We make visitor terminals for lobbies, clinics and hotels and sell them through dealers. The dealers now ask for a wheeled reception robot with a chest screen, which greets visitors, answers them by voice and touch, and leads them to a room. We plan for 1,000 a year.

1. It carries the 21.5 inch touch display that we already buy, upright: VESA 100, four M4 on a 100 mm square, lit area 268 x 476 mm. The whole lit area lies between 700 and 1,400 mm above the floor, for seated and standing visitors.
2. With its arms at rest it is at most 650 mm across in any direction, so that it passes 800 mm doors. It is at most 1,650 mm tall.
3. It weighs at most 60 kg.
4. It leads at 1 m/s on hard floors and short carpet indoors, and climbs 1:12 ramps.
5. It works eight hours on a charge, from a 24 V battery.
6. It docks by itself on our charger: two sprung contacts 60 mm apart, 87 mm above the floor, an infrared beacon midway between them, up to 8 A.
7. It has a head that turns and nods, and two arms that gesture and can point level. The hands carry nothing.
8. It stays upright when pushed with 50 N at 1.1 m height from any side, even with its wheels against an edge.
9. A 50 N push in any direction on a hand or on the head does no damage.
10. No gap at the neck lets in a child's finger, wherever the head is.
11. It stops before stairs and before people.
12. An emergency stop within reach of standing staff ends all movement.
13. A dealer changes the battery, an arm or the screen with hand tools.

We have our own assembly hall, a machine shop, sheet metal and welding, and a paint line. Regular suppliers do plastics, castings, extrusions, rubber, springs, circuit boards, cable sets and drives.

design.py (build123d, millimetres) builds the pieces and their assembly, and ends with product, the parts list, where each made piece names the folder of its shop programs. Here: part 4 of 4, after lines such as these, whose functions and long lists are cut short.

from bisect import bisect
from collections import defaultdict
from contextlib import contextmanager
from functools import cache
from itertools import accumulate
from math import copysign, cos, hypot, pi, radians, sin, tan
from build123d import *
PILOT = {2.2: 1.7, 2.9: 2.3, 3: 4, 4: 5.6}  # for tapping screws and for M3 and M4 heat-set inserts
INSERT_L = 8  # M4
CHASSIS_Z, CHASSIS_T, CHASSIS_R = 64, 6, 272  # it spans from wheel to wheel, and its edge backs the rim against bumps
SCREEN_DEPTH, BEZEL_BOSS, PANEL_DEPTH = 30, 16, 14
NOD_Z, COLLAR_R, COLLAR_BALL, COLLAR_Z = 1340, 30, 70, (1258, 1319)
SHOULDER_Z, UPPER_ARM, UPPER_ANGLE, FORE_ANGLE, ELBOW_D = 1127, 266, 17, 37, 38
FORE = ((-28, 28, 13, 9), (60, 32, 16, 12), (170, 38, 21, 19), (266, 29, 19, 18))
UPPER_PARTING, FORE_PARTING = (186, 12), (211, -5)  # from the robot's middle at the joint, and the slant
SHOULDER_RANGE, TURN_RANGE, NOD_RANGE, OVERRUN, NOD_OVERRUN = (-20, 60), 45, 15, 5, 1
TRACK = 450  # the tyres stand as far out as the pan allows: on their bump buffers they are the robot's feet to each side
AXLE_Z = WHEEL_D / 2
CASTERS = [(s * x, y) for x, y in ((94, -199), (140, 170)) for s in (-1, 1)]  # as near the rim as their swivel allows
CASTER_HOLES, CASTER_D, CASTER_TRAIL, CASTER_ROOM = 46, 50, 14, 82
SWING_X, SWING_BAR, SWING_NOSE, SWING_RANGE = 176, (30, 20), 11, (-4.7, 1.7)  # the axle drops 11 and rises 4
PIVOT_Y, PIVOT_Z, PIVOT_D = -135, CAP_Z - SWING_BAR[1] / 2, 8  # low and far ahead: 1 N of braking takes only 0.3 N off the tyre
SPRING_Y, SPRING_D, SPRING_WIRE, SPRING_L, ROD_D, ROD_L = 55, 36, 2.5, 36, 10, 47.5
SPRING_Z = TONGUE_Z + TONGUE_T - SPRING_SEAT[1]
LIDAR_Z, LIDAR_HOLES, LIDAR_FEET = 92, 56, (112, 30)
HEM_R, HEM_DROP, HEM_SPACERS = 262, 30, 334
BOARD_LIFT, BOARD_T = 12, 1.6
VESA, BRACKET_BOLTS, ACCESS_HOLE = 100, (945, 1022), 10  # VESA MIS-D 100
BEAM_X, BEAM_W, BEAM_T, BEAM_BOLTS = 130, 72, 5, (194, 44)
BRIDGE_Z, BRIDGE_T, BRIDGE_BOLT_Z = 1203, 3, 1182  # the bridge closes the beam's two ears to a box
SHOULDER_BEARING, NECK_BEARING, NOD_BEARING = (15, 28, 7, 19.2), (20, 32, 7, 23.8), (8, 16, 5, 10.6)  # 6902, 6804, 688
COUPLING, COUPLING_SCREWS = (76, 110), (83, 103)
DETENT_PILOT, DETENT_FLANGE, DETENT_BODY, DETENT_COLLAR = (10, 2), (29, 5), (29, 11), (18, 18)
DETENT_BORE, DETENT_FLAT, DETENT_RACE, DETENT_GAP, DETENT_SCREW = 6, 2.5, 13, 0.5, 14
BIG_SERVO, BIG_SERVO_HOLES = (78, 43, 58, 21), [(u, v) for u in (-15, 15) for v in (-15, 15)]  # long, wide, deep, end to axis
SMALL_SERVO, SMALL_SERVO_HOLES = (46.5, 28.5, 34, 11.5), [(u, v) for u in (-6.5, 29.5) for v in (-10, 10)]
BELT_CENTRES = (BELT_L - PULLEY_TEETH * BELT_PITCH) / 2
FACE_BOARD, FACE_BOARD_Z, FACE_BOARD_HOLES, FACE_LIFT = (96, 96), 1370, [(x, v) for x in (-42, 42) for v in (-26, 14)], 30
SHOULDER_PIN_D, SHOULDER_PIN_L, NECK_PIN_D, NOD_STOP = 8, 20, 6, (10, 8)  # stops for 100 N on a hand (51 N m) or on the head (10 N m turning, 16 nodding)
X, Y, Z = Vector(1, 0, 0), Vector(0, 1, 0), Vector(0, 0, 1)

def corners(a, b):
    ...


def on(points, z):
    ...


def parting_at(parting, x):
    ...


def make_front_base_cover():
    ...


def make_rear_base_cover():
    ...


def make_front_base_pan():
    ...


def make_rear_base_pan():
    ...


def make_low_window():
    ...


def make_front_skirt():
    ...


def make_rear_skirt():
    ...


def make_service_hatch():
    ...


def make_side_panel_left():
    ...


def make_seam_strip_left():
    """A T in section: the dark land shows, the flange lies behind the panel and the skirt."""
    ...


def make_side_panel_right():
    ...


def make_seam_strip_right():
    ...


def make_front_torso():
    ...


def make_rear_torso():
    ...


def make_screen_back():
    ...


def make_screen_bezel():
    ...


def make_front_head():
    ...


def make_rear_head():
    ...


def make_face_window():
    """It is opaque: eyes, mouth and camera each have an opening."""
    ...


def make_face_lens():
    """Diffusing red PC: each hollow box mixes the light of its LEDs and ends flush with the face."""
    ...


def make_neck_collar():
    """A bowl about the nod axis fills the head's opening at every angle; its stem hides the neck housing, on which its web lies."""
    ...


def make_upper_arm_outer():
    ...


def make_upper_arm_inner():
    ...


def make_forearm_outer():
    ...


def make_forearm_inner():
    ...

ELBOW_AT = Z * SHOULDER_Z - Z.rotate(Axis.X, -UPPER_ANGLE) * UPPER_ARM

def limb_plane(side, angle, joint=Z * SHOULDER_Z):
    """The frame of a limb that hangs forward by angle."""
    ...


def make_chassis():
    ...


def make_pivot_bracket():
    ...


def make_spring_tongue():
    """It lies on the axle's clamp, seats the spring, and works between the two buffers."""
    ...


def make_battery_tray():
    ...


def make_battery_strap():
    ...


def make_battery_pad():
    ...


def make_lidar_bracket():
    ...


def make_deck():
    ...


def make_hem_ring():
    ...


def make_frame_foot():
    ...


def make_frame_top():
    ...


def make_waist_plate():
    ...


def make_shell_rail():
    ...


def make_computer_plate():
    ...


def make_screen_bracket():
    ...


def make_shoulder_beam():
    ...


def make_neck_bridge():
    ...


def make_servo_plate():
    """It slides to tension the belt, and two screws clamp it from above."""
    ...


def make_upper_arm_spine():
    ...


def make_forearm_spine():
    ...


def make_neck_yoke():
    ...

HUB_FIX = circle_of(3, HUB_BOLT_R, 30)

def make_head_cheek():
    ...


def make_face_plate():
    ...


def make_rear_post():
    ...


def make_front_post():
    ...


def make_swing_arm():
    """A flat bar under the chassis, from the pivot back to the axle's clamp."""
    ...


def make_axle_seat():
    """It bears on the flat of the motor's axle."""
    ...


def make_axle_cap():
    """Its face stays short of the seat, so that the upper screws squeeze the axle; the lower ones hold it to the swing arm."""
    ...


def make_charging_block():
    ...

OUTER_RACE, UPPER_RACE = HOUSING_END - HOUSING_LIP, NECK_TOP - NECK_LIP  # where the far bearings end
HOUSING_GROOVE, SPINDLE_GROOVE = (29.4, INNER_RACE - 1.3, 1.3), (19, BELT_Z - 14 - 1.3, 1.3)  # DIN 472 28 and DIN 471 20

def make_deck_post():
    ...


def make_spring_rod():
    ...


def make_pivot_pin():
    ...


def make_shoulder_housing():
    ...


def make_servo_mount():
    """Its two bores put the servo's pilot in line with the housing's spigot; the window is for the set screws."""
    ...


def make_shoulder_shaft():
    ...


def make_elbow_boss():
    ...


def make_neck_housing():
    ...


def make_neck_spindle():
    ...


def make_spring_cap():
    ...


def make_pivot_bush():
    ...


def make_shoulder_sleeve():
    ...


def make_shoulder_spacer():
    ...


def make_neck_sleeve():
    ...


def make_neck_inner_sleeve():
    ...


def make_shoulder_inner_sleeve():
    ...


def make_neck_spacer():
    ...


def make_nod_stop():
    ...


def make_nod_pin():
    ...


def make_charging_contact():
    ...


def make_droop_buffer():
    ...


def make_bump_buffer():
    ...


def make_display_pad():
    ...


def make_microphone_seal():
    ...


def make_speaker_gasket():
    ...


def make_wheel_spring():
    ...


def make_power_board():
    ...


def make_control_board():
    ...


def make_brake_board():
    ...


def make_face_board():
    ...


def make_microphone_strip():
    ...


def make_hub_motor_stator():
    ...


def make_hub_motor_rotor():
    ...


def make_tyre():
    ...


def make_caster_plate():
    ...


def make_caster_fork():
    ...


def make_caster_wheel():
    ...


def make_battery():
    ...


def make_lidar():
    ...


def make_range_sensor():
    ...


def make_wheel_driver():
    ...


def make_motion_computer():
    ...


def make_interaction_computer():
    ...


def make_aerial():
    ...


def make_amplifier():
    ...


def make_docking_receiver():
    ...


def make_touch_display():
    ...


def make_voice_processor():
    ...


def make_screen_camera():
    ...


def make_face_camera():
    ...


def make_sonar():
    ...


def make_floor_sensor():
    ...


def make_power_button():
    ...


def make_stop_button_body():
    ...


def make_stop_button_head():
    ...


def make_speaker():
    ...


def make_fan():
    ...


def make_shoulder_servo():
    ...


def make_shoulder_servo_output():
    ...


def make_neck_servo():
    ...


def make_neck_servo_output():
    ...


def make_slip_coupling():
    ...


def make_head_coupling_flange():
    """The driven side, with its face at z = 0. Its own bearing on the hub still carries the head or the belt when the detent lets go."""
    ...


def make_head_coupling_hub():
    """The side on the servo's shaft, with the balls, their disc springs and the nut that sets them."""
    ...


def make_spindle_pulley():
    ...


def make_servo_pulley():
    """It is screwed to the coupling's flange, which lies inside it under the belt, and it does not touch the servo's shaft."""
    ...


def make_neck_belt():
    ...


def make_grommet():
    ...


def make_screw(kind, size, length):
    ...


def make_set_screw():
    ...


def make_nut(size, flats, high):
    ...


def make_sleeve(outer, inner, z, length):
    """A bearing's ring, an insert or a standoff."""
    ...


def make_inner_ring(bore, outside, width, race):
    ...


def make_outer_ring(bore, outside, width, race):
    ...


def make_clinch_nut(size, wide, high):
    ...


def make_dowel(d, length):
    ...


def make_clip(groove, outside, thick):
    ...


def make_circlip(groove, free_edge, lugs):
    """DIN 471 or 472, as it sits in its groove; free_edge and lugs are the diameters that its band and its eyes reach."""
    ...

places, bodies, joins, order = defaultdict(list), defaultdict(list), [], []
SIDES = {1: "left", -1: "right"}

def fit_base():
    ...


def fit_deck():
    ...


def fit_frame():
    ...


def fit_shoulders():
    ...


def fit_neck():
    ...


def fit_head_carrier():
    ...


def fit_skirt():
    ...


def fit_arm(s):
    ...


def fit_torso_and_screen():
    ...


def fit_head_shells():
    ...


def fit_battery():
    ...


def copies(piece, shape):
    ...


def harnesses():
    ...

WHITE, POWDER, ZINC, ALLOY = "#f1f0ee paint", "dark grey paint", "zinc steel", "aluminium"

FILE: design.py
MADE = {
    ("ABS", WHITE): ("Front base cover", "Rear base cover", "Front base pan", "Rear base pan", "Front skirt", "Rear skirt",
                     "Service hatch", "Side panel left", "Side panel right", "Front torso", "Rear torso", "Screen back",
                     "Front head", "Rear head", "Upper arm outer", "Upper arm inner", "Forearm outer", "Forearm inner"),
    ("ABS", "#d5d8da paint"): ("Screen bezel",),
    ("ABS", "#55565a plastic"): ("Seam strip left", "Seam strip right", "Neck collar"),
    ("ABS", "white plastic"): ("Hem ring",),
    ("PC", "#08080a plastic"): ("Face window", "Low window"),
    ("PC", "#d02a24 plastic"): ("Face lens",),
    ("mild steel S235", POWDER): ("Chassis", "Frame foot", "Frame top", "Front post", "Rear post", "Waist plate", "Shell rail",
                                  "Computer plate"),
    ("steel DC01", "black paint"): ("Lidar bracket",),
    ("mild steel S235", ZINC): ("Pivot bracket", "Spring tongue", "Shoulder beam"),
    ("steel DC01", ZINC): ("Battery tray", "Battery strap", "Deck", "Screen bracket", "Neck bridge", "Servo plate",
                           "Head cheek"),
    ("aluminium 5052-H32", ALLOY): ("Upper arm spine", "Forearm spine", "Neck yoke", "Face plate"),
    ("aluminium 6061-T6", ALLOY): ("Swing arm", "Axle seat", "Axle cap", "Deck post", "Spring cap", "Shoulder housing", "Servo mount",
                                   "Shoulder sleeve", "Shoulder spacer", "Neck housing", "Neck sleeve", "Neck spindle",
                                   "Neck spacer", "Neck inner sleeve", "Shoulder inner sleeve", "Nod pin", "Nod stop"),
    ("aluminium 6061-T6", "polished aluminium"): ("Elbow boss",),
    ("steel C45", "blackened steel"): ("Shoulder shaft",),
    ("free-cutting steel 11SMnPb30", ZINC): ("Pivot pin", "Spring rod"),
    ("brass C360", "nickel"): ("Charging contact",),
    ("acetal (POM)", "black plastic"): ("Pivot bush", "Charging block"),
    ("spring steel", "steel"): ("Wheel spring",),
    ("rubber NR", "black rubber"): ("Droop buffer", "Bump buffer"),
    ("foam", "black foam"): ("Battery pad", "Display pad", "Microphone seal", "Speaker gasket"),
    ("FR4", "green plastic"): ("Power board", "Control board", "Brake board", "Face board", "Microphone strip"),
}

def threads(points, way, d, length, pitch=None, male=False):
    pitch = pitch or {3: 0.5, 4: 0.7}[d]
    return [{"male": male, "d": d, "pitch": pitch, "from": p, "to": Vector(p) + way * length} for p in points]


def unit(name, grams, finish="black plastic", material="ABS", tapped=()):
    return {"bought": name, "grams": grams, "finish": finish, "material": material, **({"threads": tapped} if tapped else {})}


HUB_MOTOR = "5.5 inch brushless hub motor 24 V 100 W, 4 N m, with tyre, sealed bearings, Hall sensors and 1024 line encoder"
CASTER = "swivel castor 50 mm, polyurethane, 40 kg"
SHOULDER_SERVO = "RS485 bus servo 24 V, steel gears 250:1, 4 N m rated, 12 N m stall, 12 bit absolute encoder"
NECK_SERVO = "RS485 bus servo 24 V, steel gears 200:1, 1.5 N m rated, 4.5 N m stall, 12 bit absolute encoder"
COUPLING_KIND = "ball-detent safety coupling 8 N m that engages in one position only, with elastomer insert, D bores 8 and 15"
HEAD_COUPLING = "ball-detent safety coupling 3 N m that engages in one position only, flange type with its own bearing, D bore 6"
STOP_BUTTON = "emergency stop switch 22 mm, latching 40 mm mushroom, two NC contacts, 24 V 3 A"
BOUGHT = {
    "Hub motor stator": unit(HUB_MOTOR, 1000, "steel", "steel"),
    "Hub motor rotor": unit(HUB_MOTOR, 750, ALLOY, ALLOY),
    "Tyre": unit(HUB_MOTOR, 240, "black rubber", "rubber"),
    "Caster plate": unit(CASTER, 90, ZINC, "steel"),
    "Caster fork": unit(CASTER, 70, ZINC, "steel"),
    "Caster wheel": unit(CASTER, 45, "black plastic", "PA6"),
    "Battery": unit("lithium battery pack 7S 25.2 V 25 Ah with protection board, thermistor and 30 A fuse", 4600, "#2456a6 plastic"),
    "Lidar": unit("time-of-flight lidar, 360 degrees, 40 m, 5 V 2 W", 190, tapped=threads(on(corners(LIDAR_HOLES, LIDAR_HOLES), 0), Z, 3, 6)),
    "Range sensor": unit("infrared time-of-flight range sensor 5 V", 8),
    "Docking receiver": unit("infrared docking receiver 5 V", 6),
    "Wheel driver": unit("brushless servo driver 24 V 15 A, RS485", 260, "black paint", ALLOY),
    "Motion computer": unit("embedded computer 12 V 10 W, 8 GB, for navigation", 380, "dark grey paint", ALLOY),
    "Interaction computer": unit("embedded computer 12 V 12 W, 8 GB, 6 TOPS, with wireless", 340, "dark grey paint", ALLOY,
                                 threads([(s * 55, 40, 20) for s in SIDES], -Y, 6, 6, 0.7)),
    "Aerial": unit("stub antenna 2.4 and 5 GHz, SMA", 8, tapped=threads([(0, 0, 0)], -Z, 6, 5, 0.7, True)),
    "Amplifier": unit("class D audio amplifier module 12 V 10 W", 40, "black paint", ALLOY),
    "Touch display": unit("21.5 inch open-frame touch display 12 V 18 W with USB hub, VESA 100", 3400,
                          "#26308f plastic", "glass", threads(on(corners(VESA, VESA), -SCREEN_DEPTH), Z, 4, 10)),
    "Voice processor": unit("USB microphone array processor 5 V 1 W: six PDM channels, beam forming, echo reference over USB", 16),
    "Screen camera": unit("8 MP wide-angle USB camera module 5 V", 5),
    "Face camera": unit("2 MP USB camera module 5 V with M12 lens", 14),
    "Sonar": unit("ultrasonic range sensor 5 V, sender and receiver", 18),
    "Floor sensor": unit("time-of-flight sensor 5 V, 8 x 8 zones over 60 degrees, 3.5 m, two taught outputs, swivel eye in an M16 case", 20,
                         "chrome", "brass", threads([(0, 0, 0)], -Z, 16, 22, 1, True)),
    "Power button": unit("push button switch 16 mm, momentary, 24 V 2 A", 14, "stainless steel", "stainless steel",
                         threads([(0, 0, 0)], -Z, 16, 24, 1, True)),
    "Stop button body": unit(STOP_BUTTON, 28, "yellow plastic", "PA6", threads([(0, 0, 0)], -Z, 22, 26, 1, True)),
    "Stop button head": unit(STOP_BUTTON, 14, "red plastic", "PA6"),
    "Panel nut M16": unit("panel nut M16x1", 2.8, "nickel", "brass", threads([(0, 0, 0)], Z, 16, 3, 1)),
    "Panel nut M22": unit("panel nut M22x1", 2, tapped=threads([(0, 0, 0)], Z, 22, 5, 1)),
    "Speaker": unit("5 inch loudspeaker 4 ohm 10 W", 420, "black paint", "steel"),
    "Fan": unit("fan 60 x 15, 12 V 1 W", 30),
    "Shoulder servo": unit(SHOULDER_SERVO, 450, "black paint", ALLOY, threads(on(BIG_SERVO_HOLES, 0), -Z, 4, 8)),
    "Shoulder servo output": unit(SHOULDER_SERVO, 18, "steel", "steel"),
    "Neck servo": unit(NECK_SERVO, 95, "black paint", ALLOY, threads(on(SMALL_SERVO_HOLES, 0), -Z, 3, 8)),
    "Neck servo output": unit(NECK_SERVO, 10, "steel", "steel"),
    "Slip coupling": unit(COUPLING_KIND, 95, "steel", "steel",
                          threads([(-15, 0, COUPLING_SCREWS[0])], X, 4, 11) + threads([(-15, 0, COUPLING_SCREWS[1])], X, 4, 7.5)),
    "Head coupling hub": unit(HEAD_COUPLING, 42, "steel", "steel",
                              threads([(-DETENT_COLLAR[0] / 2, 0, DETENT_SCREW)], X, 4, DETENT_COLLAR[0] / 2 - DETENT_FLAT)),
    "Head coupling flange": unit(HEAD_COUPLING, 21, "steel", "steel", threads(on(HUB_FIX, 0), Z, 3, DETENT_FLANGE[1])),
    "Spindle pulley": unit("timing pulley HTD 3M, 40 teeth, D bore 20", 34, ALLOY, ALLOY, threads([(-16, 0, -10)], X, 4, 7)),
    "Servo pulley": unit("timing pulley HTD 3M, 40 teeth, stepped bore 10 and 30, three side holes", 15, ALLOY, ALLOY),
    "Neck belt": unit("timing belt HTD 225-3M-9", 5, "black rubber", "rubber"),
    "Circlip 20": {**unit("circlip DIN 471 20 x 1.2", 1.3, "blackened steel", "spring steel"), "flexible": True},
    "Circlip 28": {**unit("circlip DIN 472 28 x 1.2", 1.8, "blackened steel", "spring steel"), "flexible": True},
    "Insert M4": unit("heat-set insert M4 x 8, 6.3 over the knurl, for a 5.6 hole", 1, "brass", "brass", threads([(0, 0, 0)], -Z, 4, INSERT_L)),
    "Grommet": unit("push-in rubber grommet for a 26 mm hole", 3, "black rubber", "rubber"),
    "Hem spacer": unit("hexagon spacer M4 x 30, tapped through", 8, "brass", "brass", threads([(0, 0, 0)], Z, 4, HEM_DROP)),
}
STANDARD = {
    "Button screw M3x6": "ISO7380 M3x6",
    "Button screw M3x8": "ISO7380 M3x8",
    "Button screw M3x10": "ISO7380 M3x10",
    "Button screw M4x6": "ISO7380 M4x6",
    "Button screw M4x8": "ISO7380 M4x8",
    "Button screw M4x10": "ISO7380 M4x10",
    "Button screw M4x14": "ISO7380 M4x14",
    "Button screw M5x8": "ISO7380 M5x8",
    "Button screw M5x12": "ISO7380 M5x12",
    "Button screw M6x30": "ISO7380 M6x30",
    "Thread lock screw M3x6": "ISO7380 M3x6",  # pre-coated, for the reversing torque in the head's couplings
    "Cap screw M4x10": "ISO4762 M4x10",
    "Cap screw M4x12": "ISO4762 M4x12",
    "Cap screw M4x16": "ISO4762 M4x16",
    "Cap screw M5x12": "ISO4762 M5x12",
    "Cap screw M5x16": "ISO4762 M5x16",
    "Cap screw M5x30": "ISO4762 M5x30",
    "Cap screw M6x16": "ISO4762 M6x16",
    "Cap screw M6x40": "ISO4762 M6x40",
    "Tapping screw 2.2x6.5": "TAPPING 2.2x6.5",
    "Tapping screw 2.9x9.5": "TAPPING 2.9x9.5",
    "Tapping screw 2.9x16": "TAPPING 2.9x16",
    "Set screw M4x5": "ISO4026 M4x5",
    "Nut M5": "ISO4032 M5",
    "Clinch nut M3": "CLINCH M3",
    "Clinch nut M4": "CLINCH M4",
    "Clinch nut M5": "CLINCH M5",
    "Standoff M3x12": "STANDOFF M3x12",
    "Standoff M3x30": "STANDOFF M3x30",
    "Insert M3": "INSERT M3x4",
    "Dowel 8x20": "ISO2338 8x20",
    "Dowel 6x18": "ISO2338 6x18",
    "E-clip 6": "DIN6799 6",
    "E-clip 12": "DIN6799 12",
    "Shoulder bearing outer ring": "BEARING 6902",
    "Shoulder bearing inner ring": "BEARING 6902",
    "Neck bearing outer ring": "BEARING 6804",
    "Neck bearing inner ring": "BEARING 6804",
    "Nod bearing outer ring": "BEARING 688",
    "Nod bearing inner ring": "BEARING 688",
}


def hinge(name, parent, child, point, axis, **more):
    return {"name": name, "type": "hinge", "on": parent, "moves": child, "at": point, "axis": axis, **more}


def axes():
    joints = []
    for s, side in SIDES.items():
        joints += [
            hinge(f"{side} suspension", "base", f"{side} swing arm", (s * SWING_X, PIVOT_Y, PIVOT_Z), X,
                  range=SWING_RANGE),  # the wheel drops only where the floor falls away
            hinge(f"{side} wheel", f"{side} swing arm", f"{side} wheel", (s * TRACK / 2, 0, AXLE_Z), X),
            hinge(f"{side} shoulder", "base", f"{side} arm", (s * (BEAM_X + OUTER_RACE) / 2, 0, SHOULDER_Z), -X, range=SHOULDER_RANGE),
        ]
    for number, (x, y) in enumerate(CASTERS, 1):
        joints += [
            hinge(f"caster {number}", "base", f"caster {number}", (x, y, CHASSIS_Z - 9), Z),
            hinge(f"caster wheel {number}", f"caster {number}", f"caster wheel {number}", (x, y + CASTER_TRAIL, CASTER_D / 2), X),
        ]
    return joints + [
        hinge("head turn", "base", "neck", (0, 0, (BRIDGE_Z + UPPER_RACE) / 2), Z, range=[-TURN_RANGE, TURN_RANGE]),
        hinge("turn pulley", "base", "turn pulley", (0, BELT_CENTRES, BRIDGE_Z), Z),
        hinge("head nod", "neck", "head", (0, 0, NOD_Z), X, range=[-NOD_RANGE, NOD_RANGE]),
    ]


def drives():
    # 50 kg, 459 high and 167 behind the front castors. The tyres brake it at 1.4 to 2.0 m/s2 (friction 0.4 to 0.6; a usual stop is 1.2);
    # the rear castors stay down to 2.2, and it would tip at 3.6. Pushed sideways at the shoulder it leans 2.5 degrees onto a tyre and
    # bears 88 N; pushed fore or aft it rolls or skids away, and with its castors against an edge it bears 60 to 74 N.
    # Full speed, 1.2 m/s, is allowed only forward and while the floor sensor sees floor 1020 ahead of the castors: a usual stop, with
    # 0.2 s to react, takes 840. Otherwise, and backward, the limit is 0.4 m/s: with 0.1 s it stops in 107 of the 139 that the low sensors give
    found = []
    for k, side in enumerate(SIDES.values(), 1):
        found += [
            {"joint": f"{side} wheel", "by": [f"Hub motor stator-{k}", f"Hub motor rotor-{k}"], "rated": 4, "peak": 10, "speed": 984},
            {"joint": f"{side} shoulder", "by": [f"Shoulder servo-{k}", f"Shoulder servo output-{k}"], "rated": 4, "peak": 8, "speed": 45},
        ]
    return found + [  # as at the shoulders, the peak is what the safety coupling passes
        {"joint": "head turn", "by": ["Neck servo-1", "Neck servo output-1"], "rated": 1.4, "peak": 2.8, "speed": 60},
        {"joint": "head nod", "by": ["Neck servo-2", "Neck servo output-2"], "rated": 1.5, "peak": 3, "speed": 45},
    ]


if __name__ == "__main__":
    fit_base()
    fit_deck()
    fit_frame()
    fit_shoulders()
    fit_neck()
    fit_head_carrier()
    fit_skirt()
    fit_arm(1)
    fit_arm(-1)
    fit_torso_and_screen()
    fit_head_shells()
    fit_battery()

    assembly = Compound(children=[
        *copies("Front base cover", make_front_base_cover()),  # Front base cover
        *copies("Rear base cover", make_rear_base_cover()),  # Rear base cover
        *copies("Front base pan", make_front_base_pan()),  # Front base pan
        *copies("Rear base pan", make_rear_base_pan()),  # Rear base pan
        *copies("Front skirt", make_front_skirt()),  # Front skirt
        *copies("Rear skirt", make_rear_skirt()),  # Rear skirt
        *copies("Service hatch", make_service_hatch()),  # Service hatch
        *copies("Side panel left", make_side_panel_left()),  # Side panel left
        *copies("Side panel right", make_side_panel_right()),  # Side panel right
        *copies("Front torso", make_front_torso()),  # Front torso
        *copies("Rear torso", make_rear_torso()),  # Rear torso
        *copies("Screen back", make_screen_back()),  # Screen back
        *copies("Front head", make_front_head()),  # Front head
        *copies("Rear head", make_rear_head()),  # Rear head
        *copies("Upper arm outer", make_upper_arm_outer()),  # Upper arm outer
        *copies("Upper arm inner", make_upper_arm_inner()),  # Upper arm inner
        *copies("Forearm outer", make_forearm_outer()),  # Forearm outer
        *copies("Forearm inner", make_forearm_inner()),  # Forearm inner
        *copies("Screen bezel", make_screen_bezel()),  # Screen bezel
        *copies("Seam strip left", make_seam_strip_left()),  # Seam strip left
        *copies("Seam strip right", make_seam_strip_right()),  # Seam strip right
        *copies("Neck collar", make_neck_collar()),  # Neck collar
        *copies("Hem ring", make_hem_ring()),  # Hem ring
        *copies("Face window", make_face_window()),  # Face window
        *copies("Face lens", make_face_lens()),  # Face lens
        *copies("Low window", make_low_window()),  # Low window
        *copies("Chassis", make_chassis()),  # Chassis
        *copies("Frame foot", make_frame_foot()),  # Frame foot
        *copies("Frame top", make_frame_top()),  # Frame top
        *copies("Front post", make_front_post()),  # Front post
        *copies("Rear post", make_rear_post()),  # Rear post
        *copies("Waist plate", make_waist_plate()),  # Waist plate
        *copies("Shell rail", make_shell_rail()),  # Shell rail
        *copies("Computer plate", make_computer_plate()),  # Computer plate
        *copies("Lidar bracket", make_lidar_bracket()),  # Lidar bracket
        *copies("Pivot bracket", make_pivot_bracket()),  # Pivot bracket
        *copies("Spring tongue", make_spring_tongue()),  # Spring tongue
        *copies("Battery tray", make_battery_tray()),  # Battery tray
        *copies("Battery strap", make_battery_strap()),  # Battery strap
        *copies("Deck", make_deck()),  # Deck
        *copies("Screen bracket", make_screen_bracket()),  # Screen bracket
        *copies("Shoulder beam", make_shoulder_beam()),  # Shoulder beam
        *copies("Neck bridge", make_neck_bridge()),  # Neck bridge
        *copies("Servo plate", make_servo_plate()),  # Servo plate
        *copies("Head cheek", make_head_cheek()),  # Head cheek
        *copies("Upper arm spine", make_upper_arm_spine()),  # Upper arm spine
        *copies("Forearm spine", make_forearm_spine()),  # Forearm spine
        *copies("Neck yoke", make_neck_yoke()),  # Neck yoke
        *copies("Face plate", make_face_plate()),  # Face plate
        *copies("Swing arm", make_swing_arm()),  # Swing arm
        *copies("Axle seat", make_axle_seat()),  # Axle seat
        *copies("Axle cap", make_axle_cap()),  # Axle cap
        *copies("Deck post", make_deck_post()),  # Deck post
        *copies("Spring cap", make_spring_cap()),  # Spring cap
        *copies("Shoulder housing", make_shoulder_housing()),  # Shoulder housing
        *copies("Servo mount", make_servo_mount()),  # Servo mount
        *copies("Shoulder sleeve", make_shoulder_sleeve()),  # Shoulder sleeve
        *copies("Shoulder spacer", make_shoulder_spacer()),  # Shoulder spacer
        *copies("Neck housing", make_neck_housing()),  # Neck housing
        *copies("Neck sleeve", make_neck_sleeve()),  # Neck sleeve
        *copies("Neck spindle", make_neck_spindle()),  # Neck spindle
        *copies("Neck spacer", make_neck_spacer()),  # Neck spacer
        *copies("Neck inner sleeve", make_neck_inner_sleeve()),  # Neck inner sleeve
        *copies("Shoulder inner sleeve", make_shoulder_inner_sleeve()),  # Shoulder inner sleeve
        *copies("Nod pin", make_nod_pin()),  # Nod pin
        *copies("Nod stop", make_nod_stop()),  # Nod stop
        *copies("Elbow boss", make_elbow_boss()),  # Elbow boss
        *copies("Shoulder shaft", make_shoulder_shaft()),  # Shoulder shaft
        *copies("Pivot pin", make_pivot_pin()),  # Pivot pin
        *copies("Spring rod", make_spring_rod()),  # Spring rod
        *copies("Charging contact", make_charging_contact()),  # Charging contact
        *copies("Pivot bush", make_pivot_bush()),  # Pivot bush
        *copies("Charging block", make_charging_block()),  # Charging block
        *copies("Wheel spring", make_wheel_spring()),  # Wheel spring
        *copies("Droop buffer", make_droop_buffer()),  # Droop buffer
        *copies("Bump buffer", make_bump_buffer()),  # Bump buffer
        *copies("Battery pad", make_battery_pad()),  # Battery pad
        *copies("Display pad", make_display_pad()),  # Display pad
        *copies("Microphone seal", make_microphone_seal()),  # Microphone seal
        *copies("Speaker gasket", make_speaker_gasket()),  # Speaker gasket
        *copies("Power board", make_power_board()),  # Power board
        *copies("Control board", make_control_board()),  # Control board
        *copies("Brake board", make_brake_board()),  # Brake board
        *copies("Face board", make_face_board()),  # Face board
        *copies("Microphone strip", make_microphone_strip()),  # Microphone strip
        *copies("Hub motor stator", make_hub_motor_stator()),  # Hub motor stator
        *copies("Hub motor rotor", make_hub_motor_rotor()),  # Hub motor rotor
        *copies("Tyre", make_tyre()),  # Tyre
        *copies("Caster plate", make_caster_plate()),  # Caster plate
        *copies("Caster fork", make_caster_fork()),  # Caster fork
        *copies("Caster wheel", make_caster_wheel()),  # Caster wheel
        *copies("Battery", make_battery()),  # Battery
        *copies("Lidar", make_lidar()),  # Lidar
        *copies("Range sensor", make_range_sensor()),  # Range sensor
        *copies("Docking receiver", make_docking_receiver()),  # Docking receiver
        *copies("Wheel driver", make_wheel_driver()),  # Wheel driver
        *copies("Motion computer", make_motion_computer()),  # Motion computer
        *copies("Interaction computer", make_interaction_computer()),  # Interaction computer
        *copies("Aerial", make_aerial()),  # Aerial
        *copies("Amplifier", make_amplifier()),  # Amplifier
        *copies("Touch display", make_touch_display()),  # Touch display
        *copies("Voice processor", make_voice_processor()),  # Voice processor
        *copies("Screen camera", make_screen_camera()),  # Screen camera
        *copies("Face camera", make_face_camera()),  # Face camera
        *copies("Sonar", make_sonar()),  # Sonar
        *copies("Floor sensor", make_floor_sensor()),  # Floor sensor
        *copies("Power button", make_power_button()),  # Power button
        *copies("Stop button body", make_stop_button_body()),  # Stop button body
        *copies("Stop button head", make_stop_button_head()),  # Stop button head
        *copies("Panel nut M16", make_nut(16, 19, 3)),  # Panel nut M16
        *copies("Panel nut M22", make_nut(22, 27, 5)),  # Panel nut M22
        *copies("Speaker", make_speaker()),  # Speaker
        *copies("Fan", make_fan()),  # Fan
        *copies("Shoulder servo", make_shoulder_servo()),  # Shoulder servo
        *copies("Shoulder servo output", make_shoulder_servo_output()),  # Shoulder servo output
        *copies("Neck servo", make_neck_servo()),  # Neck servo
        *copies("Neck servo output", make_neck_servo_output()),  # Neck servo output
        *copies("Slip coupling", make_slip_coupling()),  # Slip coupling
        *copies("Head coupling hub", make_head_coupling_hub()),  # Head coupling hub
        *copies("Head coupling flange", make_head_coupling_flange()),  # Head coupling flange
        *copies("Spindle pulley", make_spindle_pulley()),  # Spindle pulley
        *copies("Servo pulley", make_servo_pulley()),  # Servo pulley
        *copies("Neck belt", make_neck_belt()),  # Neck belt
        *copies("Grommet", make_grommet()),  # Grommet
        *copies("Hem spacer", make_nut(4, 7, HEM_DROP)),  # Hem spacer
        *copies("Button screw M3x6", make_screw("ISO7380", 3, 6)),  # Button screw M3x6
        *copies("Button screw M3x8", make_screw("ISO7380", 3, 8)),  # Button screw M3x8
        *copies("Button screw M3x10", make_screw("ISO7380", 3, 10)),  # Button screw M3x10
        *copies("Button screw M4x6", make_screw("ISO7380", 4, 6)),  # Button screw M4x6
        *copies("Button screw M4x8", make_screw("ISO7380", 4, 8)),  # Button screw M4x8
        *copies("Button screw M4x10", make_screw("ISO7380", 4, 10)),  # Button screw M4x10
        *copies("Button screw M4x14", make_screw("ISO7380", 4, 14)),  # Button screw M4x14
        *copies("Button screw M5x8", make_screw("ISO7380", 5, 8)),  # Button screw M5x8
        *copies("Button screw M5x12", make_screw("ISO7380", 5, 12)),  # Button screw M5x12
        *copies("Button screw M6x30", make_screw("ISO7380", 6, 30)),  # Button screw M6x30
        *copies("Thread lock screw M3x6", make_screw("ISO7380", 3, 6)),  # Thread lock screw M3x6
        *copies("Cap screw M4x10", make_screw("ISO4762", 4, 10)),  # Cap screw M4x10
        *copies("Cap screw M4x12", make_screw("ISO4762", 4, 12)),  # Cap screw M4x12
        *copies("Cap screw M4x16", make_screw("ISO4762", 4, 16)),  # Cap screw M4x16
        *copies("Cap screw M5x12", make_screw("ISO4762", 5, 12)),  # Cap screw M5x12
        *copies("Cap screw M5x16", make_screw("ISO4762", 5, 16)),  # Cap screw M5x16
        *copies("Cap screw M5x30", make_screw("ISO4762", 5, 30)),  # Cap screw M5x30
        *copies("Cap screw M6x16", make_screw("ISO4762", 6, 16)),  # Cap screw M6x16
        *copies("Cap screw M6x40", make_screw("ISO4762", 6, 40)),  # Cap screw M6x40
        *copies("Tapping screw 2.2x6.5", make_screw("TAPPING", 2.2, 6.5)),  # Tapping screw 2.2x6.5
        *copies("Tapping screw 2.9x9.5", make_screw("TAPPING", 2.9, 9.5)),  # Tapping screw 2.9x9.5
        *copies("Tapping screw 2.9x16", make_screw("TAPPING", 2.9, 16)),  # Tapping screw 2.9x16
        *copies("Set screw M4x5", make_set_screw()),  # Set screw M4x5
        *copies("Nut M5", make_nut(5, 8, 4.7)),  # Nut M5
        *copies("Clinch nut M3", make_clinch_nut(3, 6.3, 1.5)),  # Clinch nut M3
        *copies("Clinch nut M4", make_clinch_nut(4, 7.9, 2)),  # Clinch nut M4
        *copies("Clinch nut M5", make_clinch_nut(5, 8.7, 2)),  # Clinch nut M5
        *copies("Standoff M3x12", make_sleeve(4.2, 3, 0, BOARD_LIFT)),  # Standoff M3x12
        *copies("Standoff M3x30", make_sleeve(4.2, 3, 0, FACE_LIFT)),  # Standoff M3x30
        *copies("Insert M3", make_sleeve(4, 3, -4, 4)),  # Insert M3
        *copies("Insert M4", make_sleeve(PILOT[4], 4, -INSERT_L, INSERT_L)),  # Insert M4
        *copies("Dowel 8x20", make_dowel(SHOULDER_PIN_D, SHOULDER_PIN_L)),  # Dowel 8x20
        *copies("Dowel 6x18", make_dowel(NECK_PIN_D, 18)),  # Dowel 6x18
        *copies("E-clip 6", make_clip(6, 12, 0.7)),  # E-clip 6
        *copies("E-clip 12", make_clip(12, 23, 1.3)),  # E-clip 12
        *copies("Circlip 20", make_circlip(SPINDLE_GROOVE[0], 23.6, 27)),  # Circlip 20
        *copies("Circlip 28", make_circlip(HOUSING_GROOVE[0], 24.4, 19.8)),  # Circlip 28
        *copies("Shoulder bearing outer ring", make_outer_ring(*SHOULDER_BEARING)),  # Shoulder bearing outer ring
        *copies("Shoulder bearing inner ring", make_inner_ring(*SHOULDER_BEARING)),  # Shoulder bearing inner ring
        *copies("Neck bearing outer ring", make_outer_ring(*NECK_BEARING)),  # Neck bearing outer ring
        *copies("Neck bearing inner ring", make_inner_ring(*NECK_BEARING)),  # Neck bearing inner ring
        *copies("Nod bearing outer ring", make_outer_ring(*NOD_BEARING)),  # Nod bearing outer ring
        *copies("Nod bearing inner ring", make_inner_ring(*NOD_BEARING)),  # Nod bearing inner ring
    ])

    product = {
        "name": "Wheeled reception robot with chest screen",
        "yearly": 1000,
        "pieces": {
            **{name: {"folder": name.lower().replace(" ", "_"), "material": material, "finish": finish}
               for (material, finish), names in MADE.items() for name in names},
            **BOUGHT,
            **{name: {"bought": size} for name, size in STANDARD.items()},
        },
        "bodies": dict(bodies),
        "joins": joins,
        "joints": axes(),
        "drives": drives(),
        "couples": [{"follows": "turn pulley", "drive": "head turn", "between": ["Servo pulley-1", "Spindle pulley-1"], "belt": "Neck belt-1"}],
        "stops": [{"joint": f"{side} suspension", "at": end, "between": [f"Spring tongue-{k}", f"{buffer} buffer-{k}"]}
                  for k, side in enumerate(SIDES.values(), 1) for end, buffer in zip(SWING_RANGE, ("Droop", "Bump"))],
        "springs": [{"copy": f"Wheel spring-{k}", "from": [f"{side} swing arm", (s * SWING_X, SPRING_Y, SPRING_Z)],
                     "to": ["base", (s * SWING_X, SPRING_Y, SPRING_Z + SPRING_L)]} for k, (s, side) in enumerate(SIDES.items(), 1)],
        "rolls": {"along": -Y, "wheels": [["left wheel", "Tyre-1"], ["right wheel", "Tyre-2"],
                                          *([f"caster wheel {k}", f"Caster wheel-{k}"] for k in range(1, 5))]},
        "tools": [{"on": f"Forearm outer-{k}", "payload_kg": 0,  # the hands only gesture
                   "at": limb_plane(s, FORE_ANGLE, ELBOW_AT).from_local_coords((FORE[-1][0], 0, parting_at(FORE_PARTING, FORE[-1][0])))}
                  for k, s in enumerate(SIDES, 1)],
        # VBAT 24 V (21 to 29.4), 13 A rated, 21 A peak: battery, Battery lead; charged with 8 A through Charging lead,
        #   F4 10 A, a current sensor and an ideal diode; the controller reads the dock's voltage and the current
        # VDRIVE 24 V, F1 15 A, behind relays K1 and K2 in series; K3 precharges it through F9 0.2 A. Their coils, and those of both
        #   brake boards, run from VSTOP through the stop button (Servo riser): it cuts the drives and shorts the wheels' phases at once,
        #   and its second contact disables both drivers by wire. Both wheel drivers, each limited to 7 A, on Left and Right driver supply;
        #   phases through each phase link and brake board, Hall sensors and encoder on each motor lead; RS485 on each driver bus
        # VSERVO_1 and VSERVO_2 24 V, F3 and F7 3 A, from VDRIVE, each 1 A rated and 2.3 A peak, with RS485: Servo riser to the turn
        #   servo, then Left shoulder lead; and to the right shoulder, then Nod servo lead; each servo has its driver and encoder inside
        # VLOGIC 24 V, F2 5 A, feeds three converters of 3 A, which the power button starts and the controller holds on:
        #   +12V_A both computers, and through F5 0.5 A the fan; +12V_B display and amplifier (Supply riser);
        #   +5V through F6 1.1 A the control board (Board link)
        # VSTOP 24 V, F8 0.5 A, from VLOGIC, 0.12 A: the stop button and all five coils
        # The heavy leads are silicone: AWG12 bears 38 A behind the pack's 30, AWG16 21 A behind F1, AWG18 16 A behind F4
        # Control board inputs: Range sensors, the rear ones and the docking receiver (Charging lead), sonar and floor sensor (Skirt sensors)
        # Computer ports: Lidar lead, Serial link, Network lead, Video lead, Sound lead, face board and camera (Head leads);
        #   Touch lead to the display's hub, and from there Screen camera lead and Voice lead
        "harnesses": harnesses(),
        "order": order,
        "show": [
            {"move": {"roll": 400}, "seconds": 1.2},
            {"move": {"head nod": 14, "left shoulder": 20, "right shoulder": 20}, "seconds": 0.7},
            {"move": {"head nod": -8, "head turn": 40, "left shoulder": 58, "right shoulder": -15}, "seconds": 1.2},
            {"move": {"head nod": 5, "head turn": -40, "left shoulder": -15, "right shoulder": 58}, "seconds": 1.8},
            {"move": {"head nod": 0, "head turn": 0, "left shoulder": 0, "right shoulder": 0, "roll": 0}, "seconds": 1.5},
        ],
        "spec": {"size": [556, 556, 1500], "grams": 45000, "volts": 24, "watts": 65, "run_hours": 8,
                 "mates": [["Screen bracket-1", "VESA 100"]]},
    }
